**Product**
A small programmable robot car for teaching children from about eight years to code. It measures the distance to walls and follows a line on the floor.

**Why**
Schools want one robust car that pupils can program, extend with their own building blocks and use again the next lesson.

**Performance**
- Carries 0.2 kg of blocks and modules on top
- At least 0.25 m/s on a level floor until the battery is empty
- Climbs a 1 in 8 ramp fully loaded
- Turns round inside a 250 mm circle
- Measures walls ahead from 3 cm to 3.5 m
- Follows a black line 20 mm wide
- 7.4 V supply; a one-hour lesson per charge at 6 W average

**Size and mass**
- At most 170 long, 155 wide and 120 mm high
- At most 600 g unloaded

**Must fit**
- Building blocks on an 8 mm pitch: pin holes 4.9 mm, counterbored 6.2 × 0.8 mm, pin lips catching 7.1 mm below the face; studs 4.9 × 1.8 mm
- Our sensor modules: four-pin plugs, 2.5 mm pitch; at least six sockets left free
- At least four hobby servos with three-pin plugs, 2.54 mm pitch
- A later camera on two M4 screws 16 mm apart

**Use and safety**
- Dry classrooms, smooth floors and tables
- A child's hand may push the distance sensor with 10 N
- Electric toy safety to EN IEC 62115; cells come out for charging, but only with a tool

**Business**
- 3,000 a year
- Middle-priced: schools buy class sets, so cost matters, but the car must last for years
- We assemble in house and have a general workshop for metal and plastics. Regular suppliers cover machining, presswork, sheet metal, castings, mouldings, rubber, printed parts and electronics.

---

**Turning inside 250 mm**

The turning circle decides the layout. A steered front axle with a 73 mm wheelbase and 35° of lock turns about a point 104 mm from the middle of its rear axle. Its outer front corner then sweeps a circle of about 360 mm. Two separately driven wheels turn the car about the middle of their own axle. With the axle 92 mm behind the front wall, the farthest corner is the front of a side wall, 46 mm out and 98.5 mm ahead. That is a radius of 109 mm and a circle of 218 mm.

Four driven wheels would also turn on the spot, by scrubbing. Two more gearmotors and wheels add about 150 g to a car of about 500 g, which breaks the 600 g limit. So I use two driven wheels at the rear and one support at the front.

A plain skid at the front would drag. I estimate up to 4 N there, with the modules well forward, and at a friction of 0.3 that costs 1.2 N. I choose a swivelling caster with a 15 mm roller and 9 mm of trail.

**Wheel, gear and battery**

At the brief's limits the car weighs 0.8 kg, or 7.8 N. A 1 in 8 ramp takes 1.0 N and rolling about 0.4 N. On a 34 mm wheel radius that is 1.4 × 0.034 / 2 = 0.024 N m per wheel.

The flat plastic gearmotor used in hobby robots is cheap and comes with an encoder. With 1:120 gearing I rate it at 0.05 N m continuous and 0.13 N m at the driver's current limit, and it runs at 100 rpm unloaded. The common 1:48 version would have only 0.05 × 48/120 = 0.02 N m, which is too little for the ramp.

A 68 mm wheel at 100 rpm gives 0.36 m/s. At 6 V, with the battery nearly empty, this drops to 0.29 m/s, and to about 0.28 m/s under load. A 60 mm wheel would end at 0.245 m/s and miss the target.

The gearbox's nylon output shaft carries the wheel 13.5 mm outside the side wall. With 4 N on the wheel the moment is 54 N mm. The flatted section has a modulus of about 10 mm³, so the stress is 5 MPa.

Two 18650 cells of 1,200 mAh in series hold 8.9 Wh, or 1.5 hours at 6 W. I buy them a closed holder with a switch and a captive lid screw. If it lay on the deck, the controller above would leave 1.8 mm over it and the cells could not come out. So it hangs under the deck, where its mass is low and the lid can be reached by turning the car over.

**One folded sheet**

The frame must hold two motors on edge with the battery between them. A moulded tray would need a large tool and a stamped one a progressive die, and neither pays at 3,000 a year. I fold the chassis from 1.5 mm 5052-H32 aluminium, laser-cut, tumbled and powder-coated. It has five bends: two sides, two at a sloped nose and one for a lip under the nose.

The deck is 92 mm wide, which leaves 89 mm inside. Two gearboxes of 18.8 mm leave 51.4 mm for the 41 mm holder. The motor screws reach further in than the gearboxes, and their tips stop 0.5 mm from the holder.

A car driven from the rear can rear up. Behind the wheels each side wall drops to 18 mm above the floor, which touches down at about 28°. I estimate that the unloaded car balances at 37°.

**What it senses, and where**

Cheap triangulating infrared sensors of this size reach about 1.5 m, so I use a 40 kHz ultrasonic pair. It stands on a folded bracket with its axis 70 mm above the floor. A 10 N push at the top of its board gives 31 MPa at the foot of the bracket's window, far under the alloy's yield of about 190 MPa. Two spare tapped holes above the ranger, 16 mm apart, take the camera.

The bracket's two foot screws pass through the deck into the caster's housing. One pair of screws holds both, and the floor's load goes straight into the deck.

The line sensor hangs under the nose lip with four reflective probes. The inner two sit 7 mm either side of the centre, so both see a 20 mm line with 3 mm to spare. The outer two, at 31 mm, catch sharp bends and crossings.

The probes end 7.6 mm above the floor. Driving forwards, the roller trails and touches the floor 45.5 mm behind the probes' front. The foot of a 1 in 8 ramp rises 5.7 mm over that length, so 1.9 mm remains. The board's rear is hollowed to a 22 mm radius about the pivot. The fork sweeps 19.9 mm at that height, so it can turn right round.

**A case built round its sockets**

Ten sensor sockets, five a side at a 14.4 mm pitch, take up 70.4 mm and set the length of the case's sides. Closed windows in the side walls would need slides in the mould. I hang them under the board so that they straddle the parting of two shells. Each shell then has open notches, and the mould halves form them directly.

The lower shell and front cap are ABS. The upper shell is smoked polycarbonate, so that status lamps and an infrared remote work through it. Lamps and receiver aren't in the model yet. It has 17 block holes, five studs and two keys cut as tongues. The cap covers the servo and motor sockets at the front. Moulds pay here: no sheet part gives block holes 7.1 mm deep.

The case stands on four bought M4 × 25 posts. Its underside is 9.5 mm above the tyres, so the sensor leads can come out and turn up into the side sockets.

The hubs are moulded ABS with block holes. The tyres are silicone, for grip on smooth floors. The caster has a glass-filled nylon fork and an acetal housing and roller, on steel pins that need no oil.

**Leads, assembly and service**

Each motor's six-wire ribbon runs from a front socket down through a deck slot. The line sensor's lead comes up through the right slot. The battery lead goes round the back of the deck, with a cable tie inside the holder as strain relief. Logic and drive have separate supplies. The drive branch is held to 1.8 A, so a blocked wheel does not reset the processor.

The caster is built first and screwed under the deck with the sensor bracket. Next come the closed controller, the motors, the battery holder, the two sensors and the wheels. Most plugs go in last.

**Check against the brief**

- Size: met. 151 of 170 mm long including the battery lead, 140 of 155 mm over the tyres, 109 of 120 mm high.
- Mass: met, about 500 g of 600.
- Payload and ramp: torque met, 0.024 N m needed against 0.05. Grip to be tested: with most load on the caster, the tyres need a friction of about 0.4. Rearing on the ramp is to be tested too, since a tall load brings the balance point nearer to the 28° stop. The worst load, on the studs 27 mm behind the axle, must be worked out: if it lifts the caster on the 7° ramp, they must move forward.
- Speed: 0.28 m/s at 6 V by calculation, against 0.25, but not shown for every motor. One 11% slow would miss, so the supplier must state the tolerance.
- Turning circle: met, 218 of 250 mm.
- Running time: met, 1.5 hours at 6 W and 7.4 V, against one.
- Distance: to be tested at both ends. I estimate a 0.6 mV echo from a wall at 4 m against a threshold of up to 0.5 mV, which is a thin margin. If the far end fails, the transmitter needs a higher voltage.
- Line following: to be tested on real floors.
- Blocks: met by size, within 0.1 mm over the holes' draft; the pins' snap is to be tested.
- Sockets: met. Eight sensor sockets stay free, against six, and the header takes six servos, against four. With the wheels at rest the supply runs six small ones, but starts only three at once. Four would draw 3.2 A of its 2.4 A, which stays open: the firmware must stagger them, or the supply must grow.
- Camera screws: met, two M4 holes 16 mm apart.
- 10 N push: met in the bracket, at 31 MPa against 190; the solder joints of the ultrasonic cans are to be tested.
- Toy safety: to be tested. The lid needs a screwdriver.
- Lasting for years: not shown. The gearmotors' life must be had from their supplier and set against a school's hours.
- Cost at 3,000 a year: not costed; moulds and parts must be priced before release.

Some weak spots remain. The motors cover the two front post screws, so they must come off before the controller does. The line board leads the side walls by 3.9 mm and meets a wall first, so the side walls must still be drawn out past it. M4 threads in 1.5 mm sheet have only two turns. The keys need a firm press, which I estimate at over 3 N.

design.py (build123d, millimetres) builds the pieces and their assembly, and ends with product, the parts list, where each made piece names the folder of its shop programs. Its other words: bodies: what moves as one, the first standing still; joins: how the copies of a body hold; joints: a tree, each at 0 in the pose drawn; couples: gears, screws, belts and cables; followers: pushed along until they touch; rolls: how it runs on the floor; cables: drawn only; order: each copy with the way it comes from, and how far; show: about six seconds of the product at work; along: threaded on before the wire is fixed; in_place: wound, tied or threaded where it sits; limbs: a latch, tab or flap that bends as part of its piece; carries: the load of its use; yearly: how many are made in a year; spec: the ratings, loads, sizes and flows of such a product; drives: what moves each axis; tools: tool points with their payload; unit: two parts of one bought reducer or screw. Part 1 of 3:

FILE: design.py
"""Two-wheeled teaching robot car: folded chassis, cased controller, ultrasonic ranger and line sensor."""
import functools
from collections import namedtuple
from math import atan2, cos, degrees, hypot, radians, sin, tan

from build123d import *


SIDES = (1, -1)  # left, right
BASE = (Align.CENTER, Align.CENTER, Align.MIN)
TOP = (Align.CENTER, Align.CENTER, Align.MAX)
DRAFT = 1.0
SLIM_DRAFT = 0.6  # ribs, bosses and bores
SHUT_DRAFT = 3  # edges along which a mould's halves shut on each other
ROOT_R = 0.45  # where ribs, bosses and walls meet a floor
GAP = 0.1  # of a slip fit
CLEAR = 0.25  # round what stands in a window, and in the seams between mouldings
GRIP = 0.04  # of pins in their housings, and of plugs in their sockets
BOARD_T = 1.6

# Building-block standard
GRID = 8
BLOCK_BORE, BLOCK_CATCH = 4.9, 7.1  # a pin's lip snaps out so far below the face
BLOCK_RECESS_D, BLOCK_RECESS = 6.2, 0.8
BLOCK_TUBE_D = 7.1
STUD_D, STUD_H = 4.9, 1.8
STUD_BORE = 2.8  # under the standard 3.2, so that its wall fills

# Fasteners
M2, M3, M4 = 2, 3, 4
M3_CLEAR, M4_CLEAR = 3.4, 4.3
M4_HEAD_D, M4_HEAD_H, M4_SCREW_L, POST_SCREW_L = 7, 2.6, 6, 8  # JIS B1111 pan head
M3_HEAD_D, M3_HEAD_H, SHORT_SCREW_L, MOTOR_SCREW_L = 5.6, 2.4, 5, 25
SUNK_HEAD_D, SUNK_HEAD_H, BOX_SCREW_L = 6.72, 1.86, 6  # ISO 10642 M3
M2_HEAD_D, M2_HEAD_H, LID_SCREW_L, LID_SCREW_WAIST = 4, 1.6, 6, (1.5, 2)
TAPPING_D, TAPPING_HEAD_D, TAPPING_HEAD_H = 2.2, 4.2, 1.8
TAPPING_PILOT, TAPPING_CLEAR, TAPPING_RECESS = 1.75, 2.4, 4.7
CASE_SCREW_L, CASE_SCREW_PILOT, WHEEL_SCREW_L = 9.5, 1.95, 14
CAP_SCREW_D, CAP_SCREW_L, CAP_SCREW_HEAD_D, CAP_SCREW_HEAD_H = 1.7, 7, 3.1, 1.2
CAP_SCREW_PILOT, CAP_SCREW_CLEAR = 1.45, 1.9
M3_NUT, LOCK_NUT_H = (5.5, 2.4), 4  # across flats, height
INSERT_KNURL, INSERT_HOLE, INSERT_L = 6.3, 5.6, 6  # M4 heat-set insert
INSERT_BORE, INSERT_BOSS_D, INSERT_BOSS_H = 7.5, 10.4, 9.3
KNURL_TEETH, KNURL_DEPTH = 12, 0.2

# Wheels
WHEEL_R, TYRE_W, TRACK, AXLE_Y = 34, 21, 119, 92
TYRE_SHOULDER_R, TYRE_EDGE, TREAD_DEPTH, SHOULDER_TREAD = 32.2, 2, 0.9, 0.7
LUGS, LUG_L, LUG_SWEEP, LUG_KNEE, CENTRE_GROOVE = 20, 6.8, 3.8, 5.2, 1.8
RIM_R, RIM_BORE_R = 26, 23.8
TYRE_STRETCH = 0.7  # its bore's radius is so much under the rim's
RIM_OUT, RIM_IN = 3, -8  # faces of the rim, from the middle of the tyre
BEAD_H, BEAD_ROOT, BEAD_TIP = 1, 3.2, 2.4  # the tyre's rib in the rim's groove
SPOKES, STAR_R, SPOKE_TIP_W, SPOKE_SLOT, SPOKE_DEPTH, HUB_NOTCHES = 6, 10.9, 5.6, 3, 7.5, (7, 1.2)
HUB_BOSS_D, HUB_BOSS_END, HUB_CORE_D, HUB_SCREW_SINK = 8.6, -12.5, 3.4, 1.4

# Chassis
SHEET, BEND_R = 1.5, 1.5
BEND_OUT = BEND_R + SHEET
DECK_Z, CHASSIS_W, DECK_END = 52.5, 92, 136
NOSE_SLOPE, NOSE_ANGLE, NOSE_Z, LIP_Y = 14, 45, 16.3, 3.8
NOSE_W = CHASSIS_W - 2 * BEND_OUT
KNEE_Z = DECK_Z - NOSE_SLOPE
SIDE_Z, SIDE_FRONT, SIDE_KNEE_Z, SIDE_BEND_Y, SIDE_CORNER = 21, -6.5, 37.5, 16.5, 3
SIDE_TOP = DECK_Z - BEND_OUT  # the cheek ends at the bend's tangent
SKID_Z, SKID_L, SKID_RAMP = 18, 8, 12  # meets the floor before the car can rear past its balance
LIP_END, LIP_NOTCH = 12.5, (-21, 6.8)  # carries the line sensor
FRONT_HOLE_Z = 32
FRONT_HOLES = [(4 * GRID, FRONT_HOLE_Z), (4 * GRID, FRONT_HOLE_Z - GRID)]
SLOPE_HOLE_XS, SLOPE_HOLE_UP = (3 * GRID, 4 * GRID), 9.6  # up the slope from the knee
SIDE_HOLES = [(16.8, 35), (16.8, 35 - GRID)]
H_CENTRE, H_SPAN, H_HEIGHT, H_STROKE = (39.4, 36.3), 13.4, 20, 3
LATCH_WINDOW = (4.4, 6.4)
DECK_HOLES = [(20, 58), (36, 66), (20, 114), (36, 122)]
DECK_SLOT_AT, DECK_SLOT = (34.5, 28.3), (6.4, 20)
DECK_WINDOW_AT, DECK_WINDOW = (24.7, 89.2), (19.2, 35.6)
POST_X, POST_YS, POST_L, POST_AF, POST_STUD, POST_BORE = 28.5, (49, 114), 25, 6, 6, 8

# Sensor bracket and ultrasonic ranger
BRACKET_Y, BRACKET_W, BRACKET_H, BRACKET_CLIP, BRACKET_CORNER = 13, 54, 40.8, 13.4, 5
FOOT_L, FOOT_NOTCH = 14.7, 16
FOOT_HOLE = (17, 9)
BRACKET_WINDOW, WINDOW_DROP, PIN_SLOT = (35, 12), 1.5, (40, 3.4)  # clear the parts and pins behind the ranger
RANGER_UP, RANGER_HOLE_UP = 17.2, 10.4  # cans above the deck, screws above the cans
RANGER_W, RANGER_H, RANGER_FLAT_W, RANGER_SIDE_H, RANGER_CORNER = 46.2, 28.8, 17.4, 18, 3
RANGER_HOLE_D, RANGER_PAD_D = 4.2, 6
CAN_X, CAN_D, CAN_L, CAN_MOUTH, CAN_PINS, CAN_PIN_D = 13.2, 16, 13.3, 12.8, 10, 0.8
CAN_LAMP = 3  # from the can's axis
MESH_PITCH, MESH_WIRE, MESH_SINK = 1, 0.3, 0.6
CRYSTAL_DOWN, CRYSTAL, CRYSTAL_PINS, CRYSTAL_PIN_D = 7.4, (11, 4, 3.5), 4.88, 0.5
RANGER_SOCKET_DOWN = 11.7

# Line sensor
LINE_W, LINE_FRONT, LINE_BACK, LINE_CORNER = 70, -10.4, 1, 3
LINE_EARS, LINE_EAR_END, LINE_HOLLOW_R = (-33.6, 24), 14, 22
LINE_HOLE, LINE_SPACER_D, LINE_SPACER_L = (16, 7.5), 6, 0.5
LINE_SOCKET_AT = (-28.2, 10.8)
LINE_Z = NOSE_Z - LINE_SPACER_L - BOARD_T
PROBE_XS, PROBE_Y, PROBE, PROBE_PINS, PROBE_PIN_D = (-31, -7, 7, 31), -5.7, (4.7, 6.6, 6.6), (2.2, 2.7), 0.5

# Caster
PIVOT_Y, TRAIL = 27.5, 9
ROLLER_R, ROLLER_W, ROLLER_TREAD, ROLLER_CONE, ROLLER_BORE = 7.5, 21, 7, 28, 3.2
ROLLER_CORE, ROLLER_WEB, ROLLER_LIP, ROLLER_RIBS, ROLLER_RIB_T = (5.6, 10), 2, 1, 6, 1.3  # pockets in both ends
FORK_W, CHEEK_T, CHEEK_R, CHEEK_LEAD, CHEEK_Z = 26, 2.1, 7, 2, 1.5
HEEL_Z, HEEL_R = 8, 2  # the cheeks rise from the axle to the heel, so that the roller meets an edge first
FORK_TOP, FORK_PLATE, FORK_PLATE_FRONT, FORK_HEEL, FORK_APRON_Z = 15.5, 2.5, (4.8, 3), 5.4, 10
NECK_D, NECK_TOP, NECK_BORE = 8, 21, 6.5
AXLE_D, AXLE_HEAD, AXLE_KNURL = 3, (4.6, 0.6), 1.5
FORK_GRIP = 0.03  # on the diameter of axle and stem: their knurls hold them, and glass-filled nylon bears little stretch
STEM_D, STEM_L, STEM_HEAD, STEM_FLOAT, STEM_PLAY = 4, 24, (7, 1.2), 0.3, 0.2
HOUSING_NOSE_D, HOUSING_D, HOUSING_WALL, HOUSING_RIB = 8.4, 13, 2, 1.4
HOUSING_FLANGE, HOUSING_FLANGE_SIZE, HOUSING_FLANGE_Y = 2.4, (47, 23), -0.5
STEM_Z = NECK_TOP - NECK_BORE + STEM_L  # under its head
HOUSING_TOP, HOUSING_SEAT = DECK_Z - SHEET, STEM_Z - STEM_FLOAT

# TT gearmotor with encoder: along its own x from the output shaft, the motor at -x
GEARBOX_NOSE, GEARBOX_TAIL, GEARBOX_W, GEARBOX_T, GEAR_RATIO = 11.3, 26.3, 22.5, 18.8, 120
SHAFT_D, SHAFT_FLAT, SHAFT_OUT, SHAFT_RING_D = 5.4, 3.7, 9, 8
MOTOR_HOLE_X, MOTOR_HOLE_SPAN, MOTOR_PEG_X, MOTOR_PEG_D, MOTOR_LUG_X, MOTOR_LATCH_X = 20.5, 17.5, 11, 4, 14.3, 32.2
MOTOR_D, MOTOR_FLAT, MOTOR_L, MOTOR_SLEEVE, ROTOR_SHAFT_D = 20.2, 15.1, 25, 1, 2
ENCODER_BOARD, ENCODER_DISC_D, ENCODER_DISC_T, ENCODER_SOCKET_UP = (17, 22, 1.2), 9, 2.5, 7.5
OUTPUT_GEAR, ARMATURE_D, ARMATURE_L = (15, 3), 13, 12
MOTOR_END = GEARBOX_TAIL + MOTOR_L

# Slide switches: the face lies at y = 0, the board or seat at z = 0
Slide = namedtuple("Slide", "length depth height lever travel pitch pin")
POWER_SWITCH = Slide(8.6, 4.5, 4.4, (2, 4, 1.5), 2, 2, 0.6)  # for signals: it works a transistor
BOX_SWITCH = Slide(12.7, 8, 6.9, (4, 4, 3), 4, 4.7, 1.2)  # carries the whole current
SWITCH_PIN_T, SWITCH_PIN_L, SWITCH_PIN_HOLE, SWITCH_LEG_X, SWITCH_LEG_HOLE, SLIDER = 0.4, 3.2, 0.9, 4.1, 1.5, 1

# Battery box for two 18650 cells, a bought unit: z runs down from the deck
BOX_Y, BOX_W, BOX_L, BOX_H, BOX_WALL, BOX_CORNER = 86, 41, 94, 23.2, 1.5, 2
BOX_SCREWS, BOX_SCREWS_Y, BOX_PAD_D, BOX_PAD_Z = (24, 40), 82.5, 9, 2.4
CELL_D, CELL_L, CELL_NUB, CELL_X, CELL_Z = 18.4, 68, (6.6, 1.2), 9.4, 12.1  # 18650 with its protection circuit
BAY_L, CRADLE_YS, CRADLE_T, CRADLE_H, POLE_MARK, POLE_MARK_IN = 74.5, (-32, 8), 1.2, 8, (5, 1, 0.3), 7
CONTACT_D, CONTACT_T, BUTTON_D, BUTTON_H, RIVET_D, RIVET_HEAD_D = 6.8, 0.4, 4, 1.1, 2, 3.6
SHOULDER, SHOULDER_GAP, SHOULDER_PROUD = (1.5, 10), 7.4, 0.5  # only a cell's nub reaches the plus contact
SPRING_PLATE_D, SPRING_WIRE, SPRING_DS, SPRING_TURNS = 11, 0.7, (9.5, 4), 4
SPRING_FREE, SPRING_PRESS = 11, 0.2  # presses a cell of 65 with 5 N, and one of 70 with 13 N
RIBBON_Y, RIBBON_W, RIBBON_T, RIBBON_ROOT = -10, 8, 0.2, 5
LID_T, LID_TONGUE, LID_TAB, LID_BOSS, LID_GRIP, LID_GRIPS = 1.6, (0.7, 0.8), (8, 6), (5.6, 6.5), (16, 0.8, 0.4), 5
BOX_SWITCH_X, SWITCH_POCKET, LEAD_X, LEAD_Z, LEAD_HOLE, LEAD_D = -10.5, 1, 15, 6.6, 3.4, 1.4  # wires of 22 AWG
LID_Z = BOX_H - LID_T
LID_SCREW_Z = LID_Z - LID_TAB[1] / 2
BAY_FRONT = BOX_WALL - BOX_L / 2
BAY_REAR = BAY_FRONT + BAY_L

# Controller: from the middle of the shells' parting
CASE_Y, CASE_W, CASE_L, CASE_BELOW, WALL = 81, 96, 93, 10, 1.8
CASE_Z = DECK_Z + POST_L + CASE_BELOW
FRONT_CORNER, REAR_CORNER = (35, -CASE_L / 2), (38.5, CASE_L / 2)
SIDE_START, SIDE_END = (CASE_W / 2, -35.5), (CASE_W / 2, 35.5)
KEEL_BEVEL = ((CASE_W / 2, -5), (42.5, -CASE_BELOW))
SEAM_X, CAP_WALL = 42.3, 2
COVE_R, SEAM_THINNING = WALL / 2, 0.4  # the upper shell's inside corners; off the lower shell's rim beside the cap
BROW_Y, BROW_Z, FACE_TOP = -42, 17, 14.4
HOOD_BROW, HOOD_RIDGE = (34.5, BROW_Y, BROW_Z), (30.3, 10, 21.5)
HOOD_SEAM, HOOD_EAVE_FRONT, HOOD_EAVE_REAR = (SEAM_X, -40.4, 14.7), (*SIDE_START, 10.1), (CASE_W / 2, 16.7, 12.9)
HOOD_FOOT = (19.3, 10.5)
TAIL_Y, TAIL_Z, TAIL_TOP_X, TAIL_TOP_END, TAIL_FACE_TOP = 4, 19.3, 27.5, 41, 13.5
TAIL_KNEE, TAIL_EAVE_REAR = (39, HOOD_FOOT[0], 15.9), (*SIDE_END, 9.4)
FIELD_FRONT_X, FIELD_CORNER, FIELD_RIM = 31.5, (24.8, -11.8), (27, -3.5, 20.4)
FIELD_ROWS, FIELD_Y = (6, 5, 6), -35
STUDS, STUD_Y = 5, 37.8
PAD_OUTLINE, PAD_GROOVE = [(18.7, 31.5), (22.5, TAIL_TOP_END), (22.5, 45.3)], (1, 0.7)
KEY_FRONT = [(3, 14.5), (29, 14.5), (38.5, 17.5), (43, 20)]
KEY_REAR = [(43, 27.9), (37.5, 25.6), (28.5, 21.3), (3, 21.3)]
KEY_SECTION = [(28.5, 20.5), (38.5, 16.7), (43, 12.6)]
KEY_SLIT, KEY_ROOT_X, KEY_AT, KEY_DISH = 1, 42.5, (9.3, 17.8), (6.4, 0.3)
KEY_T, PLUNGER_D, KEY_PLAY, KEY_TRAVEL = 1.8, 2.4, 0.3, 0.25
TACT, TACT_BODY_H, TACT_H, TACT_BUTTON_D, TACT_PADS = 6, 3.5, 7, 3.5, (8, 4.5)
CAP_SCREW_AT, CAP_RECESS, CAP_CHAMFER, CAP_BOSS_D, CAP_LUG = (31.4, 9), (3.6, 2.4), 0.6, 6.4, (3.8, 6.4)
BOARD_Z, BOARD_CLEAR = 4, 2.2  # the sockets hang under the board
BOARD_TOP = BOARD_Z + BOARD_T
CASE_SCREWS, BOARD_PROPS, PROP_D = [(32, -21), (8, 28)], [(33, 21)], 3
BOSS_D, SPIGOT_D, SPIGOT_HOLE, SPIGOT_SINK, WELL_D, WELL_SEAT_Z = 5.4, 4.3, 4.5, 0.8, 7.2, 1.2
PORTS, PORT_PITCH = 5, 14.4
PORT_CLEAR = 0.15  # beside a port, at the root of its notch
ENCODER_PORT_X, SOCKET_PROUD, MOTOR_PORT_RIM = 27, 0.2, 1.6
HEADER_WAYS, HEADER_ROWS, HEADER_PITCH, HEADER_PIN, HEADER_PIN_L = 6, 3, 2.54, 0.64, 6
HEADER_WINDOW, HEADER_FRAME = (16.8, 8.4), (1.4, 1)
JACK_X, USB_X, SWITCH_X = -17, 0, 12  # on the rear face
USB, USB_WINDOW = (7.5, 7.6, 2.7), (11, 7)  # USB micro-B
USB_PITCH, USB_ROWS, USB_PIN, USB_LEG_X, USB_LEG_YS, USB_LEG = 0.65, (7.1, 5.9), 0.25, 3.6, (2.4, 4.6), (0.3, 0.8)
USB_PIN_HOLE, USB_LEG_HOLE = 0.55, 1.1

# Barrel socket 5.5 x 2.5 and its plug
JACK_PIN = 2.45  # centre pin
JACK_MOUTH = 6.4  # opening for the plug
JACK_WIDE = 9  # body width
JACK_HIGH = 11  # height of the front block
JACK_BLOCK = 3.5  # length of the front block
JACK_LEN = 14.5  # body length
JACK_FRONT = 13.7  # from the origin to the front face
JACK_AXIS = 6.5  # the plug's axis above the board
JACK_DEEP = 9.5  # depth that the plug enters
JACK_SLEEVE = 6  # from the origin forward to the sleeve's terminal
JACK_SIDE = [4.7, 3]  # the switch's terminal: sideways, forward
JACK_TAB = [2.4, 0.4, 3.5]  # terminals: width, thickness, length below the board
JACK_TABS, JACK_SLOT = [(0, JACK_FRONT), (0, JACK_FRONT - JACK_SLEEVE), (JACK_SIDE[0], JACK_FRONT - JACK_SIDE[1])], (3, 1)  # from the mouth: centre, sleeve, unused switch
JACK_BARREL, JACK_PLUG_D, JACK_PLUG_L, JACK_PLUG_DROP = 5.5, 8.5, 11, 11

# Cable tie 2.5 x 100
TIE_BUNDLE = 2 * LEAD_D + GAP  # the two wires of the battery lead
TIE_W = 2.5  # strap width
TIE_T = 1  # strap thickness
TIE_HEAD_L = 5  # head length, along the strap
TIE_HEAD_W = 4.7  # head width
TIE_HEAD_H = 3.6  # head height, outward from the bundle

# Wire-to-board sockets: the mouth lies at y = 0, the board at z = 0
Socket = namedtuple("Socket", "ways pitch width height depth wall pin key slots")  # slots for the plug's ribs: z, width, height
PORT = Socket(4, 2.5, 12.8, 5, 6.5, 0.6, 0.6, 1.6, [(3.9, 12.8, 0.8)])  # Molex 5268 pattern
ENCODER_PORT = Socket(6, 1.25, 9.3, 3.3, 4.5, 0.5, 0.35, 0, [(0.5, 4, 1)])  # 1.25 mm wafer
MOTOR_PORT = Socket(2, 2, 6.2, 4.9, 6, 0.6, 0.5, 0, [(3.1, 6.2, 0.8), (4.4, 0.9, 1)])  # JST PH pattern
SOCKET_BACK, TAIL_BACK, TAIL_L, PLUG_OUT = 1.2, 1, 2.5, 1.8

FACET = (Vector(*SIDE_START) - Vector(*FRONT_CORNER)).normalized()  # along the front corner facet
FACET_IN = Vector(-FACET.Y, FACET.X)
SEAM = Vector(*FRONT_CORNER) + FACET * ((SEAM_X - FRONT_CORNER[0]) / FACET.X)


def both(points):
    """The points and their mirror images across x = 0."""
    return [(s * p[0], *p[1:]) for p in points for s in SIDES]


def symmetric(half):
    """A closed outline from its +x half."""
    return [*half, *[(-x, y) for x, y in reversed(half)]]


def corners(sketch, *points):
    return [sketch.vertices().sort_by_distance((*p, 0))[0] for p in points]


def level(part, z):
    """The edges that lie at this height."""
    return part.edges().filter_by_position(Axis.Z, z - 1e-4, z + 1e-4)


def outline(points):
    with BuildSketch() as sketch:
        with BuildLine():
            Polyline(*points, close=True)
        make_face()
    face = sketch.sketch.face()
    return face if face.normal_at().Z > 0 else -face


def cone(d, height, draft=SLIM_DRAFT):
    """A drafted pin, d across at z = 0, that narrows towards z = height."""
    with BuildPart() as pin:
        with BuildSketch(Plane.XZ):
            add(outline([(0, 0), (d / 2, 0), (d / 2 - abs(height) * tan(radians(draft)), height), (0, height)]))
        revolve(axis=Axis.Z)
    return pin.part


def turned(profile, rounded=()):
    """A round body from its (r, z) profile, with the root radius at the rounded corners."""
    with BuildPart() as body:
        with BuildSketch(Plane.XZ) as section:
            add(outline(profile))
            if rounded:
                fillet(corners(section, *rounded), ROOT_R)
        revolve(axis=Axis.Z)
    return body.part


def wedge(width, length, height, draft=SLIM_DRAFT):
    """A drafted block, width x length at z = 0, that narrows towards z = height."""
    lean = 2 * abs(height) * tan(radians(draft))
    with BuildPart() as block:
        with BuildSketch():
            Rectangle(width, length)
        with BuildSketch(Plane.XY.offset(height)):
            Rectangle(width - lean, length - lean)
        loft(ruled=True)
    return block.part


def block_hole():
    """For a building-block pin, down from the face at z = 0."""
    with BuildPart() as hole:
        add(cone(BLOCK_BORE + GAP, -BLOCK_CATCH))
        add(cone(BLOCK_RECESS_D, -BLOCK_RECESS, DRAFT))
    return hole.part


def insert_hole():
    """For an M4 heat-set insert, down from the face at z = 0."""
    with BuildPart() as hole:
        add(cone(INSERT_HOLE + GRIP, -INSERT_BORE))
        add(cone(INSERT_KNURL, -0.4, 45))
    return hole.part


# ---------------------------------------------------------------- sheet metal

def side_sketch():
    """A side wall below its bend, in y and z."""
    top_front = SIDE_FRONT + (SIDE_TOP - SIDE_KNEE_Z) / tan(radians(NOSE_ANGLE))
    low = [(SIDE_FRONT, SIDE_KNEE_Z), (SIDE_FRONT, SIDE_Z), (DECK_END - SKID_L - SKID_RAMP, SIDE_Z), (DECK_END - SKID_L, SKID_Z), (DECK_END, SKID_Z)]
    with BuildSketch() as side:
        add(outline([(top_front, SIDE_TOP), *low, (DECK_END, SIDE_TOP)]))
        fillet(corners(side, (top_front, SIDE_TOP), *low), SIDE_CORNER)
        with Locations(*SIDE_HOLES, (AXLE_Y - MOTOR_PEG_X, WHEEL_R)):
            Circle(M4_CLEAR / 2, mode=Mode.SUBTRACT)
        with Locations(H_CENTRE):
            with GridLocations(H_SPAN, 0, 2, 1):
                SlotOverall(H_HEIGHT, H_STROKE, rotation=90, mode=Mode.SUBTRACT)
            Rectangle(H_SPAN, H_STROKE, mode=Mode.SUBTRACT)
        fillet(corners(side, *[(H_CENTRE[0] + a * (H_SPAN - H_STROKE) / 2, H_CENTRE[1] + b * H_STROKE / 2) for a in SIDES for b in SIDES]), 1)
        with Locations((AXLE_Y - MOTOR_LATCH_X, WHEEL_R)):
            RectangleRounded(*LATCH_WINDOW, 0.4, mode=Mode.SUBTRACT)
        with Locations((AXLE_Y, WHEEL_R)):
            Circle(SHAFT_RING_D / 2 + 0.25, mode=Mode.SUBTRACT)
        with Locations(*[(AXLE_Y - MOTOR_HOLE_X, WHEEL_R + s * MOTOR_HOLE_SPAN / 2) for s in SIDES]):
            Circle(M3_CLEAR / 2, mode=Mode.SUBTRACT)
    return side.sketch


BOX_SCREW_PLACES = both([(BOX_SCREWS[0] / 2, BOX_SCREWS_Y + s * BOX_SCREWS[1] / 2) for s in SIDES])
FOOT_SCREW_PLACES = both([(FOOT_HOLE[0], BRACKET_Y + FOOT_HOLE[1])])
FRONT_MODULE_HOLES = both([(GRID, FRONT_HOLE_Z)])
BRACKET_MODULE_HOLES = both([(GRID, RANGER_UP + RANGER_HOLE_UP + row * GRID) for row in (0, 1)])  # for the ranger, and above it the camera


def deck_openings(tapped=M3):
    with BuildSketch() as openings:
        with Locations(*both(DECK_HOLES + [(POST_X, y) for y in POST_YS]), *FOOT_SCREW_PLACES):
            Circle(M4_CLEAR / 2)
        with Locations(*both([DECK_SLOT_AT])):
            RectangleRounded(*DECK_SLOT, 1.5)
        with Locations(*both([DECK_WINDOW_AT])):
            RectangleRounded(*DECK_WINDOW, 2)
        with Locations(*BOX_SCREW_PLACES):
            Circle(tapped / 2)
    return openings.sketch


def front_openings(tapped=M4):
    """In x and z."""
    with BuildSketch() as openings:
        with Locations(*both(FRONT_HOLES)):
            Circle(M4_CLEAR / 2)
        with Locations(*FRONT_MODULE_HOLES):
            Circle(tapped / 2)
    return openings.sketch


def slope_openings():
    """In x and the way up the slope from the knee."""
    with BuildSketch() as openings:
        with Locations(*both([(x, SLOPE_HOLE_UP) for x in SLOPE_HOLE_XS])):
            Circle(M4_CLEAR / 2)
    return openings.sketch


def lip_sketch(tapped=M3):
    """The nose's lip, from the end of its bend. The right side is cut back for the line sensor's plug."""
    def flank(s, y):  # at 45 degrees from the lip's end
        return s * (NOSE_W / 2 + LIP_Y - y), y

    rear = [flank(1, LIP_END), (LIP_NOTCH[0], LIP_END), LIP_NOTCH, flank(-1, LIP_NOTCH[1])]
    with BuildSketch() as lip:
        add(outline([(NOSE_W / 2, BEND_OUT), flank(1, LIP_Y), *rear, flank(-1, LIP_Y), (-NOSE_W / 2, BEND_OUT)]))
        fillet(corners(lip, *rear), 2)
        with Locations(*both([LINE_HOLE])):
            Circle(tapped / 2, mode=Mode.SUBTRACT)
    return lip.sketch


def bend_sketch(angle):
    """The section of a bend about its centre, from the +x axis on."""
    with BuildSketch() as section:
        with BuildLine():
            outer = CenterArc((0, 0), BEND_OUT, 0, angle)
            inner = CenterArc((0, 0), BEND_R, 0, angle)
            Line(outer @ 0, inner @ 0)
            Line(outer @ 1, inner @ 1)
        make_face()
    return section.sketch


NOSE_SETBACK = BEND_OUT * tan(radians(NOSE_ANGLE / 2))  # from a sharp corner of the slope to where its bend ends


def make_chassis():
    slope = Plane((0, 0, KNEE_Z), x_dir=(1, 0, 0), z_dir=(0, -sin(radians(NOSE_ANGLE)), cos(radians(NOSE_ANGLE))))
    with BuildPart() as chassis:
        with BuildSketch(Plane.YZ):  # deck, slope and front wall
            with BuildLine():
                FilletPolyline((DECK_END, DECK_Z), (NOSE_SLOPE, DECK_Z), (0, KNEE_Z), (0, NOSE_Z), (LIP_Y, NOSE_Z), radius=BEND_OUT)
                inside = SHEET * tan(radians(NOSE_ANGLE / 2))
                FilletPolyline((DECK_END, DECK_Z - SHEET), (NOSE_SLOPE + inside, DECK_Z - SHEET), (SHEET, KNEE_Z - inside), (SHEET, NOSE_Z + SHEET), (LIP_Y, NOSE_Z + SHEET), radius=BEND_R)
                Line((DECK_END, DECK_Z), (DECK_END, DECK_Z - SHEET))
                Line((LIP_Y, NOSE_Z), (LIP_Y, NOSE_Z + SHEET))
            make_face()
        extrude(amount=NOSE_W / 2, both=True)
        extrude(Plane.XY.offset(NOSE_Z) * lip_sketch(), SHEET, dir=(0, 0, 1))
        bend = extrude(Plane((NOSE_W / 2, SIDE_BEND_Y, SIDE_TOP), x_dir=(1, 0, 0), z_dir=(0, -1, 0)) * bend_sketch(90), DECK_END - SIDE_BEND_Y, dir=(0, 1, 0))
        wall = extrude(Plane.YZ.offset(CHASSIS_W / 2) * side_sketch(), SHEET, dir=(-1, 0, 0))
        mirror([bend, wall], Plane.YZ)
        extrude(Plane.XY.offset(DECK_Z) * deck_openings(), SHEET, dir=(0, 0, -1), mode=Mode.SUBTRACT)
        extrude(Plane.XZ * front_openings(), SHEET, dir=(0, 1, 0), mode=Mode.SUBTRACT)
        extrude(slope * slope_openings(), SHEET, dir=-slope.z_dir, mode=Mode.SUBTRACT)
    return chassis.part


def upright_sketch(tapped=M4):
    """The bracket's face above its bend, in x and the height over the deck."""
    half = [(BRACKET_W / 2, BEND_OUT), (BRACKET_W / 2, BRACKET_H - BRACKET_CLIP), (BRACKET_W / 2 - BRACKET_CLIP, BRACKET_H)]
    with BuildSketch() as face:
        add(outline(symmetric(half)))
        fillet(corners(face, *both(half[1:])), BRACKET_CORNER)
        with Locations((0, RANGER_UP - WINDOW_DROP)):
            RectangleRounded(*BRACKET_WINDOW, 1, mode=Mode.SUBTRACT)
        with Locations((0, RANGER_UP)):
            SlotOverall(*PIN_SLOT, mode=Mode.SUBTRACT)
        Rectangle(FOOT_NOTCH, 2 * RANGER_UP, mode=Mode.SUBTRACT)
        fillet(corners(face, *both([(FOOT_NOTCH / 2, RANGER_UP - WINDOW_DROP - BRACKET_WINDOW[1] / 2)])), 1)
        with Locations(*BRACKET_MODULE_HOLES):
            Circle(tapped / 2, mode=Mode.SUBTRACT)
    return face.sketch


def feet_sketch():
    with BuildSketch() as feet:
        add(outline([(FOOT_NOTCH / 2, BEND_OUT), (BRACKET_W / 2, BEND_OUT), (BRACKET_W / 2, FOOT_L), (FOOT_NOTCH / 2, FOOT_L)]))
        fillet(feet.vertices().group_by(Axis.Y)[-1], 1)
        with Locations(FOOT_HOLE):
            Circle(M4_CLEAR / 2, mode=Mode.SUBTRACT)
        mirror(about=Plane.YZ)
    return feet.sketch


def make_sensor_bracket():
    with BuildPart() as bracket:
        bend = Plane((FOOT_NOTCH / 2, BEND_OUT, BEND_OUT), x_dir=(0, -1, 0), z_dir=(1, 0, 0)) * bend_sketch(90)
        extrude(bend, (BRACKET_W - FOOT_NOTCH) / 2, dir=(1, 0, 0))
        mirror(about=Plane.YZ)
        extrude(Plane.XZ * upright_sketch(), SHEET, dir=(0, 1, 0))
        extrude(feet_sketch(), SHEET, dir=(0, 0, 1))
    return bracket.part


# ---------------------------------------------------------------- wheels and caster

def make_tyre():
    half, floor, seat = TYRE_W / 2, WHEEL_R - TREAD_DEPTH, RIM_R - TYRE_STRETCH
    with BuildPart() as crown:  # the running surface, which dips into the carcass at the shoulders
        with BuildSketch(Plane.XZ) as section:
            with BuildLine():
                r, z = TYRE_SHOULDER_R + SHOULDER_TREAD, half - 0.4
                ThreePointArc((r, -z), (WHEEL_R, 0), (r, z))
                Polyline((r, z), (RIM_R + 2, z), (RIM_R + 2, -z), (r, -z))
            make_face()
            fillet(corners(section, (r, z), (r, -z)), TYRE_EDGE)
        revolve(axis=Axis.Z)
    with BuildPart() as pair:  # one chevron
        lead = [(LUG_L / 2, CENTRE_GROOVE / 2), (LUG_L / 2 - LUG_SWEEP, LUG_KNEE), (LUG_L / 2 - LUG_SWEEP, half)]
        with BuildSketch(Plane.YZ.offset(RIM_R + 4)):
            add(outline([(y + LUG_SWEEP / 2, z) for y, z in lead] + [(y + LUG_SWEEP / 2 - LUG_L, z) for y, z in reversed(lead)]))
        extrude(amount=WHEEL_R - RIM_R)
        add(crown.part, mode=Mode.INTERSECT)
        mirror(about=Plane.XY)
    with BuildPart() as tyre:
        with BuildSketch(Plane.XZ) as section:
            with BuildLine():
                ThreePointArc((TYRE_SHOULDER_R, -half), (floor, 0), (TYRE_SHOULDER_R, half))
                bore = [(RIM_R, half), (seat, RIM_OUT), (seat, BEAD_ROOT / 2), (seat - BEAD_H, BEAD_TIP / 2)]
                Polyline((TYRE_SHOULDER_R, half), *bore, *[(r, -z) for r, z in reversed(bore)], (TYRE_SHOULDER_R, -half))
            make_face()
            fillet(corners(section, (TYRE_SHOULDER_R, half), (TYRE_SHOULDER_R, -half)), TYRE_EDGE)
            fillet(corners(section, (RIM_R, half), (RIM_R, -half)), 0.6)
            fillet(corners(section, *[(seat - BEAD_H, s * BEAD_TIP / 2) for s in SIDES]), ROOT_R)
        revolve(axis=Axis.Z)
        with PolarLocations(0, LUGS, start_angle=90 / LUGS):
            add(pair.part)
    return tyre.part


def shaft_sketch(play=0):
    with BuildSketch() as section:
        Circle((SHAFT_D + play) / 2)
        Rectangle(SHAFT_FLAT + play, 2 * SHAFT_D, mode=Mode.INTERSECT)
    return section.sketch


SHAFT_END = CHASSIS_W / 2 - SHEET + SHAFT_OUT - TRACK / 2  # from the middle of the tyre


def make_hub():
    """z runs outwards from the middle of the tyre."""
    back, half_turn = RIM_OUT - SPOKE_DEPTH, radians(180 / SPOKES)
    root, tip = (STAR_R * cos(half_turn), STAR_R * sin(half_turn)), (RIM_BORE_R + 0.6, SPOKE_TIP_W / 2)
    with BuildPart() as hub:
        with BuildSketch(Plane.XY.offset(back)) as star:
            with PolarLocations(0, SPOKES, start_angle=90):
                add(outline([(0, 0), (root[0], -root[1]), (tip[0], -tip[1]), tip, root]))
            fillet(star.vertices().sort_by_distance((0, 0, 0))[:SPOKES], ROOT_R)
        extrude(amount=SPOKE_DEPTH, taper=SLIM_DRAFT)
        with Locations((0, 0, RIM_OUT)), PolarLocations(2 * GRID + RIM_R / 2, SPOKES, start_angle=90):  # each spoke forks from its outer hole on
            add(wedge(RIM_R, SPOKE_SLOT, -SPOKE_DEPTH), mode=Mode.SUBTRACT)
        lean = tan(radians(SLIM_DRAFT))
        groove = [(RIM_R, -BEAD_ROOT / 2), (RIM_R - BEAD_H, -BEAD_TIP / 2), (RIM_R - BEAD_H, BEAD_TIP / 2), (RIM_R, BEAD_ROOT / 2)]
        add(turned([(RIM_BORE_R + (back - RIM_IN) * lean, RIM_IN), (RIM_R - 0.6, RIM_IN), (RIM_R, RIM_IN + 0.6), *groove, (RIM_R, RIM_OUT - 0.3), (RIM_R - 0.3, RIM_OUT),
                    (RIM_BORE_R + SPOKE_DEPTH * lean, RIM_OUT), (RIM_BORE_R, back)], groove[1:3]))
        with Locations((0, 0, back)):
            add(cone(HUB_BOSS_D, HUB_BOSS_END - back))
        fillet(level(hub, back).sort_by_distance((0, 0, back))[0], ROOT_R)
        for radius in (GRID, 2 * GRID):
            with Locations((0, 0, RIM_OUT)), PolarLocations(radius, SPOKES, start_angle=90):
                add(block_hole(), mode=Mode.SUBTRACT)
                add(Pos(0, 0, -SPOKE_DEPTH) * cone(BLOCK_RECESS_D, SPOKE_DEPTH - BLOCK_CATCH, DRAFT), mode=Mode.SUBTRACT)
        with Locations((0, 0, RIM_OUT)):
            add(wedge(*HUB_NOTCHES, -BLOCK_RECESS), mode=Mode.SUBTRACT)
        socket = Plane((0, 0, HUB_BOSS_END), x_dir=(0, 1, 0), z_dir=(0, 0, 1))  # for the TT motor's two-flat shaft
        loft([socket * shaft_sketch(1), socket.offset(0.5) * shaft_sketch(1.5 * GAP), socket.offset(SHAFT_END - HUB_BOSS_END) * shaft_sketch(0.2 * GAP)], ruled=True, mode=Mode.SUBTRACT)
        seat = RIM_OUT - HUB_SCREW_SINK
        add(turned([(0, SHAFT_END), (HUB_CORE_D / 2, SHAFT_END), (HUB_CORE_D / 2 - 0.1, seat - 2), (TAPPING_CLEAR / 2, seat - 2), (TAPPING_CLEAR / 2, seat),
                    (TAPPING_RECESS / 2, seat), (TAPPING_RECESS / 2, RIM_OUT), (0, RIM_OUT)]), mode=Mode.SUBTRACT)
    return hub.part


def cheek_room(reach):
    """The drafted room between the fork's cheeks."""
    with BuildPart() as room:
        with BuildSketch(Plane.XZ):
            add(outline(symmetric([(FORK_W / 2 - CHEEK_T + (FORK_TOP - z) * tan(radians(SLIM_DRAFT)), z) for z in (0, FORK_TOP)])))
        extrude(amount=reach, both=True)
    return room.part


AXLE_PLACE = Location((FORK_W / 2 - AXLE_HEAD[1], -TRAIL, ROLLER_R), (0, 90, 0))  # under its head
HOUSING_INSERTS = [(x, y - PIVOT_Y, HOUSING_TOP) for x, y in FOOT_SCREW_PLACES]


def make_caster_fork():
    """About its pivot, with z from the floor; the roller lies at -y."""
    nose, under = (-TRAIL - CHEEK_LEAD, CHEEK_Z + CHEEK_R), FORK_TOP - FORK_PLATE

    def lean(z):
        return (FORK_TOP - z) * tan(radians(SLIM_DRAFT))

    with BuildPart() as fork:
        with BuildSketch(Plane.YZ):
            with BuildLine():
                ThreePointArc((nose[0], FORK_TOP), (nose[0] - CHEEK_R, nose[1]), (nose[0], CHEEK_Z))
                FilletPolyline((nose[0], CHEEK_Z), (-TRAIL, CHEEK_Z), (FORK_HEEL - lean(HEEL_Z), HEEL_Z), (FORK_HEEL, FORK_TOP), radius=HEEL_R)
                Line((FORK_HEEL, FORK_TOP), (nose[0], FORK_TOP))
            make_face()
        extrude(amount=FORK_W / 2, both=True)
        add(cheek_room(3 * TRAIL), mode=Mode.SUBTRACT)
        with BuildSketch(Plane.YZ) as bridge:  # a plate and its apron, whose front follows the roller
            back = FORK_HEEL - lean(FORK_APRON_Z)
            inside = (back - CHEEK_T, under)
            add(outline([(-FORK_PLATE_FRONT[0], FORK_TOP), (FORK_HEEL, FORK_TOP), (back, FORK_APRON_Z), (back - CHEEK_T + GAP, FORK_APRON_Z), inside,
                         (-FORK_PLATE_FRONT[1], under)]))
            fillet(corners(bridge, inside), ROOT_R / 2)
        extrude(amount=FORK_W / 2, both=True)
        with Locations((0, 0, FORK_TOP)):
            add(cone(NECK_D, NECK_TOP - FORK_TOP))
        fillet(level(fork, FORK_TOP).filter_by(GeomType.CIRCLE), ROOT_R)
        with Locations((0, 0, NECK_TOP)):
            Cylinder((STEM_D - FORK_GRIP) / 2, NECK_BORE, align=TOP, mode=Mode.SUBTRACT)
        with Locations(AXLE_PLACE):
            Cylinder((AXLE_D - FORK_GRIP) / 2, 2 * FORK_W, mode=Mode.SUBTRACT)
            Cylinder(AXLE_HEAD[0] / 2 + GAP, AXLE_HEAD[1], align=BASE, mode=Mode.SUBTRACT)
        chamfer([e for e in fork.edges().filter_by(GeomType.CIRCLE) if e.radius < AXLE_D / 2 and abs(e.center().X - AXLE_PLACE.position.X) < 0.01], 0.2)
        chamfer(level(fork, NECK_TOP).sort_by(SortBy.RADIUS)[0], 0.3)
    return fork.part


def make_swivel_housing():
    """About the pivot, with z from the floor. It hangs under the deck; its nose stands on the fork's neck and guides the stem."""
    under, step, bore = HOUSING_TOP - HOUSING_FLANGE, HOUSING_SEAT - HOUSING_WALL, (STEM_D + STEM_PLAY) / 2
    nose, tube, well = HOUSING_NOSE_D / 2, HOUSING_D / 2, HOUSING_D / 2 - HOUSING_WALL

    def lean(height):
        return height * tan(radians(SLIM_DRAFT))

    with BuildPart() as housing:
        with BuildSketch(Plane.XY.offset(HOUSING_TOP)):
            with Locations((0, HOUSING_FLANGE_Y)):
                RectangleRounded(*HOUSING_FLANGE_SIZE, 5)
        extrude(amount=-HOUSING_FLANGE, taper=DRAFT)
        root = (nose + lean(step - NECK_TOP), step)
        add(turned([(0, NECK_TOP), (nose, NECK_TOP), root, (tube - 1, step), (tube, step + 1), (tube + lean(HOUSING_TOP - step), HOUSING_TOP), (0, HOUSING_TOP)], [root]))
        for x, y, z in HOUSING_INSERTS:  # bosses, each tied to the tube by a rib
            with Locations((x, y, z)):
                add(cone(INSERT_BOSS_D, -INSERT_BOSS_H))
            with Locations(Location((x / 2, y / 2, z), (0, 0, degrees(atan2(y, x))))):
                add(wedge(hypot(x, y), HOUSING_RIB, 1 - INSERT_BOSS_H))
        with BuildSketch(Plane.XY.offset(under)):  # gussets ahead and behind
            Rectangle(HOUSING_RIB, HOUSING_FLANGE_SIZE[1] - 3)
        with BuildSketch(Plane.XY.offset(HOUSING_SEAT)):
            Rectangle(HOUSING_RIB - 2 * lean(under - HOUSING_SEAT), HOUSING_D - 1)
        loft(ruled=True)
        fillet(housing.faces().filter_by(Plane.XY).sort_by_distance((0, HOUSING_FLANGE_SIZE[1] / 2, under))[0].inner_wires()[0].edges(), ROOT_R)
        mouth = bore + lean(HOUSING_SEAT - NECK_TOP)
        add(turned([(0, NECK_TOP), (bore, NECK_TOP), (mouth, HOUSING_SEAT - 0.3), (mouth + 0.3, HOUSING_SEAT), (well, HOUSING_SEAT),
                    (well + lean(HOUSING_TOP - HOUSING_SEAT), HOUSING_TOP), (0, HOUSING_TOP)], [(well, HOUSING_SEAT)]), mode=Mode.SUBTRACT)
        with Locations(*HOUSING_INSERTS):
            add(insert_hole(), mode=Mode.SUBTRACT)
    return housing.part

def make_caster_roller():
    """A narrow tread between two cones, which run on as ribs between the pockets."""
    end, hub, pocket, tread, web = ROLLER_W / 2, ROLLER_CORE[0] / 2, ROLLER_CORE[1] / 2, ROLLER_TREAD / 2, ROLLER_WEB / 2
    shoulder, slope = ROLLER_R - tread * tan(radians(SLIM_DRAFT)), tan(radians(ROLLER_CONE))
    lip = tread + (shoulder - pocket - ROLLER_LIP) / slope
    half = [(shoulder, tread), (shoulder - (end - tread) * slope, end), (ROLLER_BORE / 2 + 0.3, end), (ROLLER_BORE / 2 + 0.1, end - 0.2)]
    with BuildPart() as pockets:
        floor = [(hub + 0.1, web), (pocket - 0.1, web)]
        add(turned([(hub, end + 1), *floor, (pocket, lip), (ROLLER_R, lip), (ROLLER_R, end + 1)], floor))
        with PolarLocations(ROLLER_R / 2 + 1, ROLLER_RIBS):
            add(wedge(ROLLER_R, ROLLER_RIB_T, end + 2), mode=Mode.SUBTRACT)
        mirror(about=Plane.XY)
    with BuildPart() as roller:
        with BuildSketch(Plane.XZ) as section:
            add(outline([(ROLLER_R, 0), *half, (ROLLER_BORE / 2, 0), *[(r, -z) for r, z in reversed(half)]]))
            fillet(corners(section, half[0], (shoulder, -tread)), 2)
        revolve(axis=Axis.Z)
        add(pockets.part, mode=Mode.SUBTRACT)
    return roller.part


# ---------------------------------------------------------------- controller case

def facet(a, b, c):
    """The plane through three points, facing out of the case."""
    a, b, c = Vector(a), Vector(b), Vector(c)
    normal = (b - a).cross(c - a).normalized()
    return Plane(a, z_dir=normal if normal.dot(a - Vector(0, 0, 3)) > 0 else -normal)


def across(p, q):
    """A facet that runs along x through two (y, z) points."""
    return facet((0, *p), (1, *p), (0, *q))


def along(p, q):
    """A facet that runs along y through two (x, z) points."""
    return facet((p[0], 0, p[1]), (p[0], 1, p[1]), (q[0], 0, q[1]))


def walls(way, draft=DRAFT):
    """The walls round the plan, drafted upwards (way 1) or downwards from the parting."""
    plan = [(0, FRONT_CORNER[1]), FRONT_CORNER, SIDE_START, SIDE_END, REAR_CORNER, (0, REAR_CORNER[1])]
    out = []
    for p, q in zip(plan, plan[1:]):
        run = (Vector(*q) - Vector(*p)).normalized()
        out.append(facet((*p, 0), (*q, 0), Vector(*p) + Vector(-run.Y, run.X) * tan(radians(draft)) + Vector(0, 0, way)))
    return out


def faceted(planes, inset, z0, z1, radius=0):
    """A block from z0 to z1, trimmed by the planes and by their mirror images; the radius rounds all edges but those of its base."""
    with BuildPart() as block:
        with Locations((0, 0, z0)):
            Box(CASE_W + 20, CASE_L + 20, z1 - z0, align=BASE)
        for plane in planes:
            origin, normal = plane.origin - plane.z_dir * inset, plane.z_dir
            for s in SIDES[: 1 + (abs(normal.X) > 1e-6)]:
                split(bisect_by=Plane((s * origin.X, origin.Y, origin.Z), z_dir=(s * normal.X, normal.Y, normal.Z)), keep=Keep.BOTTOM)
        if radius:
            fillet(block.edges() - level(block, z0), radius)
    return block.part


def hood_facets():
    return [across((-CASE_L / 2, FACE_TOP), (BROW_Y, BROW_Z)), across((BROW_Y, BROW_Z), HOOD_RIDGE[1:]), across(HOOD_RIDGE[1:], HOOD_FOOT),
            facet(HOOD_BROW, HOOD_RIDGE, HOOD_SEAM), facet(HOOD_SEAM, HOOD_EAVE_FRONT, HOOD_EAVE_REAR)]


def tail_facets():
    return [Plane((0, TAIL_Y, 0), z_dir=(0, -1, 0)), Plane.XY.offset(TAIL_Z), across((TAIL_TOP_END, TAIL_Z), (CASE_L / 2, TAIL_FACE_TOP)),
            along((TAIL_TOP_X, TAIL_Z), (TAIL_KNEE[0], TAIL_KNEE[2])), facet(TAIL_KNEE, (CASE_W / 2, *HOOD_FOOT), TAIL_EAVE_REAR)]


@functools.cache
def upper_body(inset, z0, radius=0):
    """The faceted upper half, or the room inside it with its corners rounded."""
    floor_corner = (*FIELD_CORNER, BROW_Z)
    ramps = [across(floor_corner[1:], FIELD_RIM[1:]), facet((FIELD_FRONT_X, BROW_Y, BROW_Z), floor_corner, FIELD_RIM)]
    ramps = [Plane(p.origin, z_dir=p.z_dir * (-1 if p.z_dir.Z > 0 else 1)) for p in ramps]
    with BuildPart() as body:
        for planes in (walls(1) + hood_facets(), walls(1)[2:] + tail_facets()):
            add(faceted(planes, inset, z0, 30, radius))
        add(faceted(ramps, -inset, BROW_Z - inset, 30), mode=Mode.SUBTRACT)  # the sunken field of holes
    return body.part


@functools.cache
def lower_body(inset, z1):
    return faceted(walls(-1) + [along(*KEEL_BEVEL)], inset, inset - CASE_BELOW, z1)


@functools.cache
def lower_room():
    """The room inside the lower shell. Its front and corners lean as the core must where it shuts on the cavity, behind the cap."""
    front = [wall.offset(SEAM_THINNING) for wall in walls(-1, SHUT_DRAFT)[:2]]
    with BuildPart() as room:
        add(faceted(front + walls(-1)[2:] + [along(*KEEL_BEVEL)], WALL, WALL - CASE_BELOW, 1))
        fillet(room.edges() - level(room, 1), ROOT_R)
    return room.part


def cap_band(gap, reach=12):
    """The plan of the front cap, grown by the gap and running out ahead of the case."""
    end, depth = SEAM + FACET * gap, CAP_WALL + gap
    inner = end + FACET_IN * depth
    corner = inner - FACET * ((inner.Y - FRONT_CORNER[1] - depth) / FACET.Y)
    outer = end - FACET_IN * reach
    return outline(symmetric([(p.X, p.Y) for p in (outer, inner, corner)]))


def cap_room(height, reach=12):
    """What a shell leaves free for the cap; the seam opens with the draft."""
    with BuildPart() as room:
        loft([cap_band(CLEAR, reach), Pos(0, 0, height) * cap_band(CLEAR + abs(height) * tan(radians(SLIM_DRAFT)), reach)], ruled=True)
    return room.part


def hanging(x, y, facing):
    """The place, on the main board, of a part under it whose mouth faces that angle from -y."""
    return Location((x, y, 0), (0, 0, facing)) * Rot(0, 180, 0)


PORT_YS = [(k - (PORTS - 1) / 2) * PORT_PITCH for k in range(PORTS)]
PORT_PLACES = [hanging(s * CASE_W / 2, y, s * 90) for s in SIDES for y in PORT_YS]
ENCODER_PORT_PLACES = [hanging(s * ENCODER_PORT_X, -CASE_L / 2 - SOCKET_PROUD, 0) for s in SIDES]
MOTOR_PORT_AT = SEAM - FACET * (MOTOR_PORT_RIM + CLEAR + MOTOR_PORT.width / 2) - FACET_IN * SOCKET_PROUD
MOTOR_PORT_PLACES = [hanging(s * MOTOR_PORT_AT.X, MOTOR_PORT_AT.Y, s * degrees(atan2(FACET.Y, FACET.X))) for s in SIDES]
HEADER_PLACE = hanging(0, -CASE_L / 2, 0)
JACK_PLACE, USB_PLACE = hanging(JACK_X, CASE_L / 2, 180), hanging(USB_X, CASE_L / 2 - WALL + 0.5, 180)
SWITCH_PLACE = hanging(SWITCH_X, CASE_L / 2 - BOARD_CLEAR, 180)
TACT_PLACES = [Location((*p, BOARD_T)) for p in both([KEY_AT])]


def windows(way, reach=4):
    """The notches for the sockets in one shell (way 1: the upper), running out through the wall. They open towards the parting, where both shells' are of one width."""
    lever, lever_z = POWER_SWITCH.lever, BOARD_Z - POWER_SWITCH.height / 2
    usb_z = BOARD_Z - USB[2] / 2
    rear = [(JACK_X, JACK_WIDE + 2 * CLEAR, BOARD_Z - JACK_HIGH - CLEAR, BOARD_Z + CLEAR), (USB_X, USB_WINDOW[0], usb_z - USB_WINDOW[1] / 2, usb_z + USB_WINDOW[1] / 2),
            (SWITCH_X, lever[0] + POWER_SWITCH.travel + 1, 0, lever_z + lever[2] / 2 + 0.5)]

    def notch(width, low, high, key=0):
        end = high if way > 0 else low
        mouth = width / 2 + max(high, -low) * tan(radians(SHUT_DRAFT))
        root = mouth - abs(end) * tan(radians(SHUT_DRAFT))
        right = [(root, end - key), (root - key, end)] if key and way > 0 else [(root, end)]
        return outline([(mouth, 0), *right, (-root, end), (-mouth, 0)])

    with BuildPart() as notches:
        for s in SIDES:
            for y in PORT_YS:
                face = Plane((s * (CASE_W / 2 + reach), y, 0), x_dir=(0, -s, 0), z_dir=(-s, 0, 0))
                extrude(face * notch(PORT.width + 2 * PORT_CLEAR, BOARD_Z - PORT.height - CLEAR, BOARD_Z + CLEAR, PORT.key), reach + 3, dir=(-s, 0, 0))
        for x, width, low, high in rear:
            if way > 0 or low < 0:
                extrude(Plane.XZ.offset(-CASE_L / 2 - reach) * Pos(x, 0) * notch(width, low, high), reach + 3, dir=(0, -1, 0))
    return notches.part


def cap_screw_holes(reach=0):
    with BuildPart() as holes:
        with Locations(*[Location((x, BROW_Y + GAP - reach, z), (-90, 0, 0)) for x, z in both([CAP_SCREW_AT])]):
            Cylinder(CAP_SCREW_PILOT / 2, CAP_LUG[1] - 1 + reach, align=BASE)
    return holes.part


FIELD_PLACES = [((k - (n - 1) / 2) * GRID, FIELD_Y + row * GRID, BROW_Z) for row, n in enumerate(FIELD_ROWS) for k in range(n)]
SHELL_FRONT = across((BROW_Y + GAP, 0), (BROW_Y + GAP + tan(radians(SLIM_DRAFT)) * BROW_Z, BROW_Z))


def key_body(inset):
    """Both keys, which stand proud at their tips and run out flush at their roots, or the room under them."""
    with BuildPart() as keys:
        extrude(Pos(0, 0, BOARD_TOP) * outline(KEY_FRONT + KEY_REAR), TAIL_Z)
        add(faceted([Plane.XY.offset(KEY_SECTION[0][1]), along(*KEY_SECTION[:2]), along(*KEY_SECTION[1:])], inset, 0, 30), mode=Mode.INTERSECT)
        mirror(about=Plane.YZ)
    return keys.part


def make_upper_shell():
    key, key_top = KEY_FRONT + KEY_REAR, KEY_SECTION[0][1]
    with BuildPart() as groove:  # round the stud pad
        with BuildSketch(Plane.XY.offset(TAIL_FACE_TOP)):
            (x0, y0), (x1, y1), (x2, y2), w = *PAD_OUTLINE, PAD_GROOVE[0]
            add(outline(symmetric([(x0 + 0.7 * w, y0 - w), (x1 + w, y1), (x2 + w, y2)])))
            add(outline(symmetric(PAD_OUTLINE)), mode=Mode.SUBTRACT)
        extrude(amount=TAIL_Z)
        add(upper_body(PAD_GROOVE[1], -1), mode=Mode.SUBTRACT)
    with BuildPart() as fittings:  # all that hangs from the roof
        with Locations(*[(*p, BOARD_TOP) for p in both(CASE_SCREWS)]):
            add(cone(BOSS_D, TAIL_Z, -SLIM_DRAFT))
        with Locations(*[(x, BROW_Y + CAP_LUG[1] / 2, z - 2.2) for x, z in both([CAP_SCREW_AT])]):
            add(wedge(*CAP_LUG, TAIL_Z, -SLIM_DRAFT))
        add(upper_body(WALL / 2, -1), mode=Mode.INTERSECT)
    with BuildPart() as shell:
        add(upper_body(0, 0))
        add(key_body(0))
        add(upper_body(WALL, -1, COVE_R), mode=Mode.SUBTRACT)
        add(key_body(KEY_T), mode=Mode.SUBTRACT)
        add(fittings.part)
        with Locations(*[(*p, key_top) for p in both([KEY_AT])]):
            Cylinder(KEY_DISH[0] / 2, KEY_DISH[1], align=TOP, mode=Mode.SUBTRACT)
        plunger_z = BOARD_TOP + TACT_H + KEY_PLAY
        with Locations(*[(*p, plunger_z) for p in both([KEY_AT])]):
            add(cone(PLUNGER_D, key_top - KEY_T / 2 - plunger_z, -DRAFT))
        add(groove.part, mode=Mode.SUBTRACT)
        with BuildSketch(Plane.XY.offset(BOARD_TOP + 2)):  # the slits that free the keys
            add(outline(key))
            offset(amount=KEY_SLIT, kind=Kind.INTERSECTION)
            add(outline(key), mode=Mode.SUBTRACT)
            Rectangle(2 * KEY_ROOT_X, CASE_L, mode=Mode.INTERSECT)
            mirror(about=Plane.YZ)
        extrude(amount=TAIL_Z, dir=(0, 0, 1), mode=Mode.SUBTRACT)
        with Locations(*FIELD_PLACES):
            add(Pos(0, 0, -1) * cone(BLOCK_TUBE_D, 1 - BLOCK_CATCH))
            add(block_hole(), mode=Mode.SUBTRACT)
        with Locations((0, STUD_Y, TAIL_Z)), GridLocations(GRID, 0, STUDS, 1):
            Cylinder(STUD_D / 2, STUD_H, align=BASE)
            Cylinder(STUD_BORE / 2, STUD_H, align=BASE, mode=Mode.SUBTRACT)
        spigot_z = BOARD_Z - SPIGOT_SINK + CLEAR
        with Locations(*[(*p, spigot_z) for p in both(CASE_SCREWS)]):
            add(turned([(0, 0), (SPIGOT_D / 2 - 0.2, 0), (SPIGOT_D / 2, 0.3), (SPIGOT_D / 2, BOARD_TOP - spigot_z), (0, BOARD_TOP - spigot_z)]))
            add(cone(CASE_SCREW_PILOT, BROW_Z - WALL - spigot_z), mode=Mode.SUBTRACT)
        add(windows(1), mode=Mode.SUBTRACT)
        add(cap_room(TAIL_Z), mode=Mode.SUBTRACT)
        split(bisect_by=SHELL_FRONT, keep=Keep.BOTTOM)
        add(cap_screw_holes(), mode=Mode.SUBTRACT)
    return shell.part


POST_PLACES = both([(POST_X, y - CASE_Y, -CASE_BELOW) for y in POST_YS])


def make_lower_shell():
    floor = WALL - CASE_BELOW
    with BuildPart() as shell:
        add(lower_body(0, 0))
        add(lower_room(), mode=Mode.SUBTRACT)
        with Locations(*POST_PLACES):
            add(cone(INSERT_BOSS_D, INSERT_BOSS_H))
        with Locations(*[(*p, floor) for p in both(BOARD_PROPS)]):
            add(cone(PROP_D, BOARD_Z - floor))
        with Locations(*[(*p, BOARD_Z) for p in both(CASE_SCREWS)]):  # screw wells that carry the board
            add(cone(WELL_D, floor - BOARD_Z, -SLIM_DRAFT))
        fillet(level(shell, floor).filter_by(GeomType.CIRCLE), ROOT_R)
        with Locations(*[Location(p, (0, 180, 0)) for p in POST_PLACES]):
            add(insert_hole(), mode=Mode.SUBTRACT)
        with Locations(*[(*p, BOARD_Z) for p in both(CASE_SCREWS)]):
            Cylinder(SPIGOT_HOLE / 2, SPIGOT_SINK, align=TOP, mode=Mode.SUBTRACT)
            Cylinder(TAPPING_CLEAR / 2, BOARD_Z, align=TOP, mode=Mode.SUBTRACT)
        with Locations(*[(*p, WELL_SEAT_Z) for p in both(CASE_SCREWS)]):
            add(cone(TAPPING_RECESS, -CASE_BELOW - WELL_SEAT_Z, -SLIM_DRAFT), mode=Mode.SUBTRACT)
        add(windows(-1), mode=Mode.SUBTRACT)
        add(cap_room(-CASE_BELOW - 1), mode=Mode.SUBTRACT)
    return shell.part


def cap_body(inset, z0):
    return faceted(walls(1, 0)[:2] + hood_facets(), inset, z0, 30)


def cap_share(z0, z1):
    """The cap's share of the case: the front wall, both corner facets and the brow."""
    with BuildPart() as share:
        extrude(Pos(0, 0, z0) * cap_band(0), z1 - z0)
        with Locations((0, BROW_Y, BOARD_TOP)):
            Box(2 * SEAM_X, GRID, z1 - BOARD_TOP, align=(Align.CENTER, Align.MAX, Align.MIN))
    return share.part


def motor_windows():
    """Open along y, so that the cap slides on past the slanted sockets."""
    inner, outer = (MOTOR_PORT_AT + FACET * (s * (MOTOR_PORT.width / 2 + CLEAR)) for s in (-1, 1))
    plan = [inner - FACET_IN, outer + Vector(0, -1), outer + Vector(0, 5), inner + FACET_IN * 5]
    with BuildPart() as openings:
        extrude(Pos(0, 0, BOARD_Z + CLEAR) * outline([(p.X, p.Y) for p in plan]), MOTOR_PORT.height + 2 * CLEAR, dir=(0, 0, -1))
        mirror(about=Plane.YZ)
    return openings.part
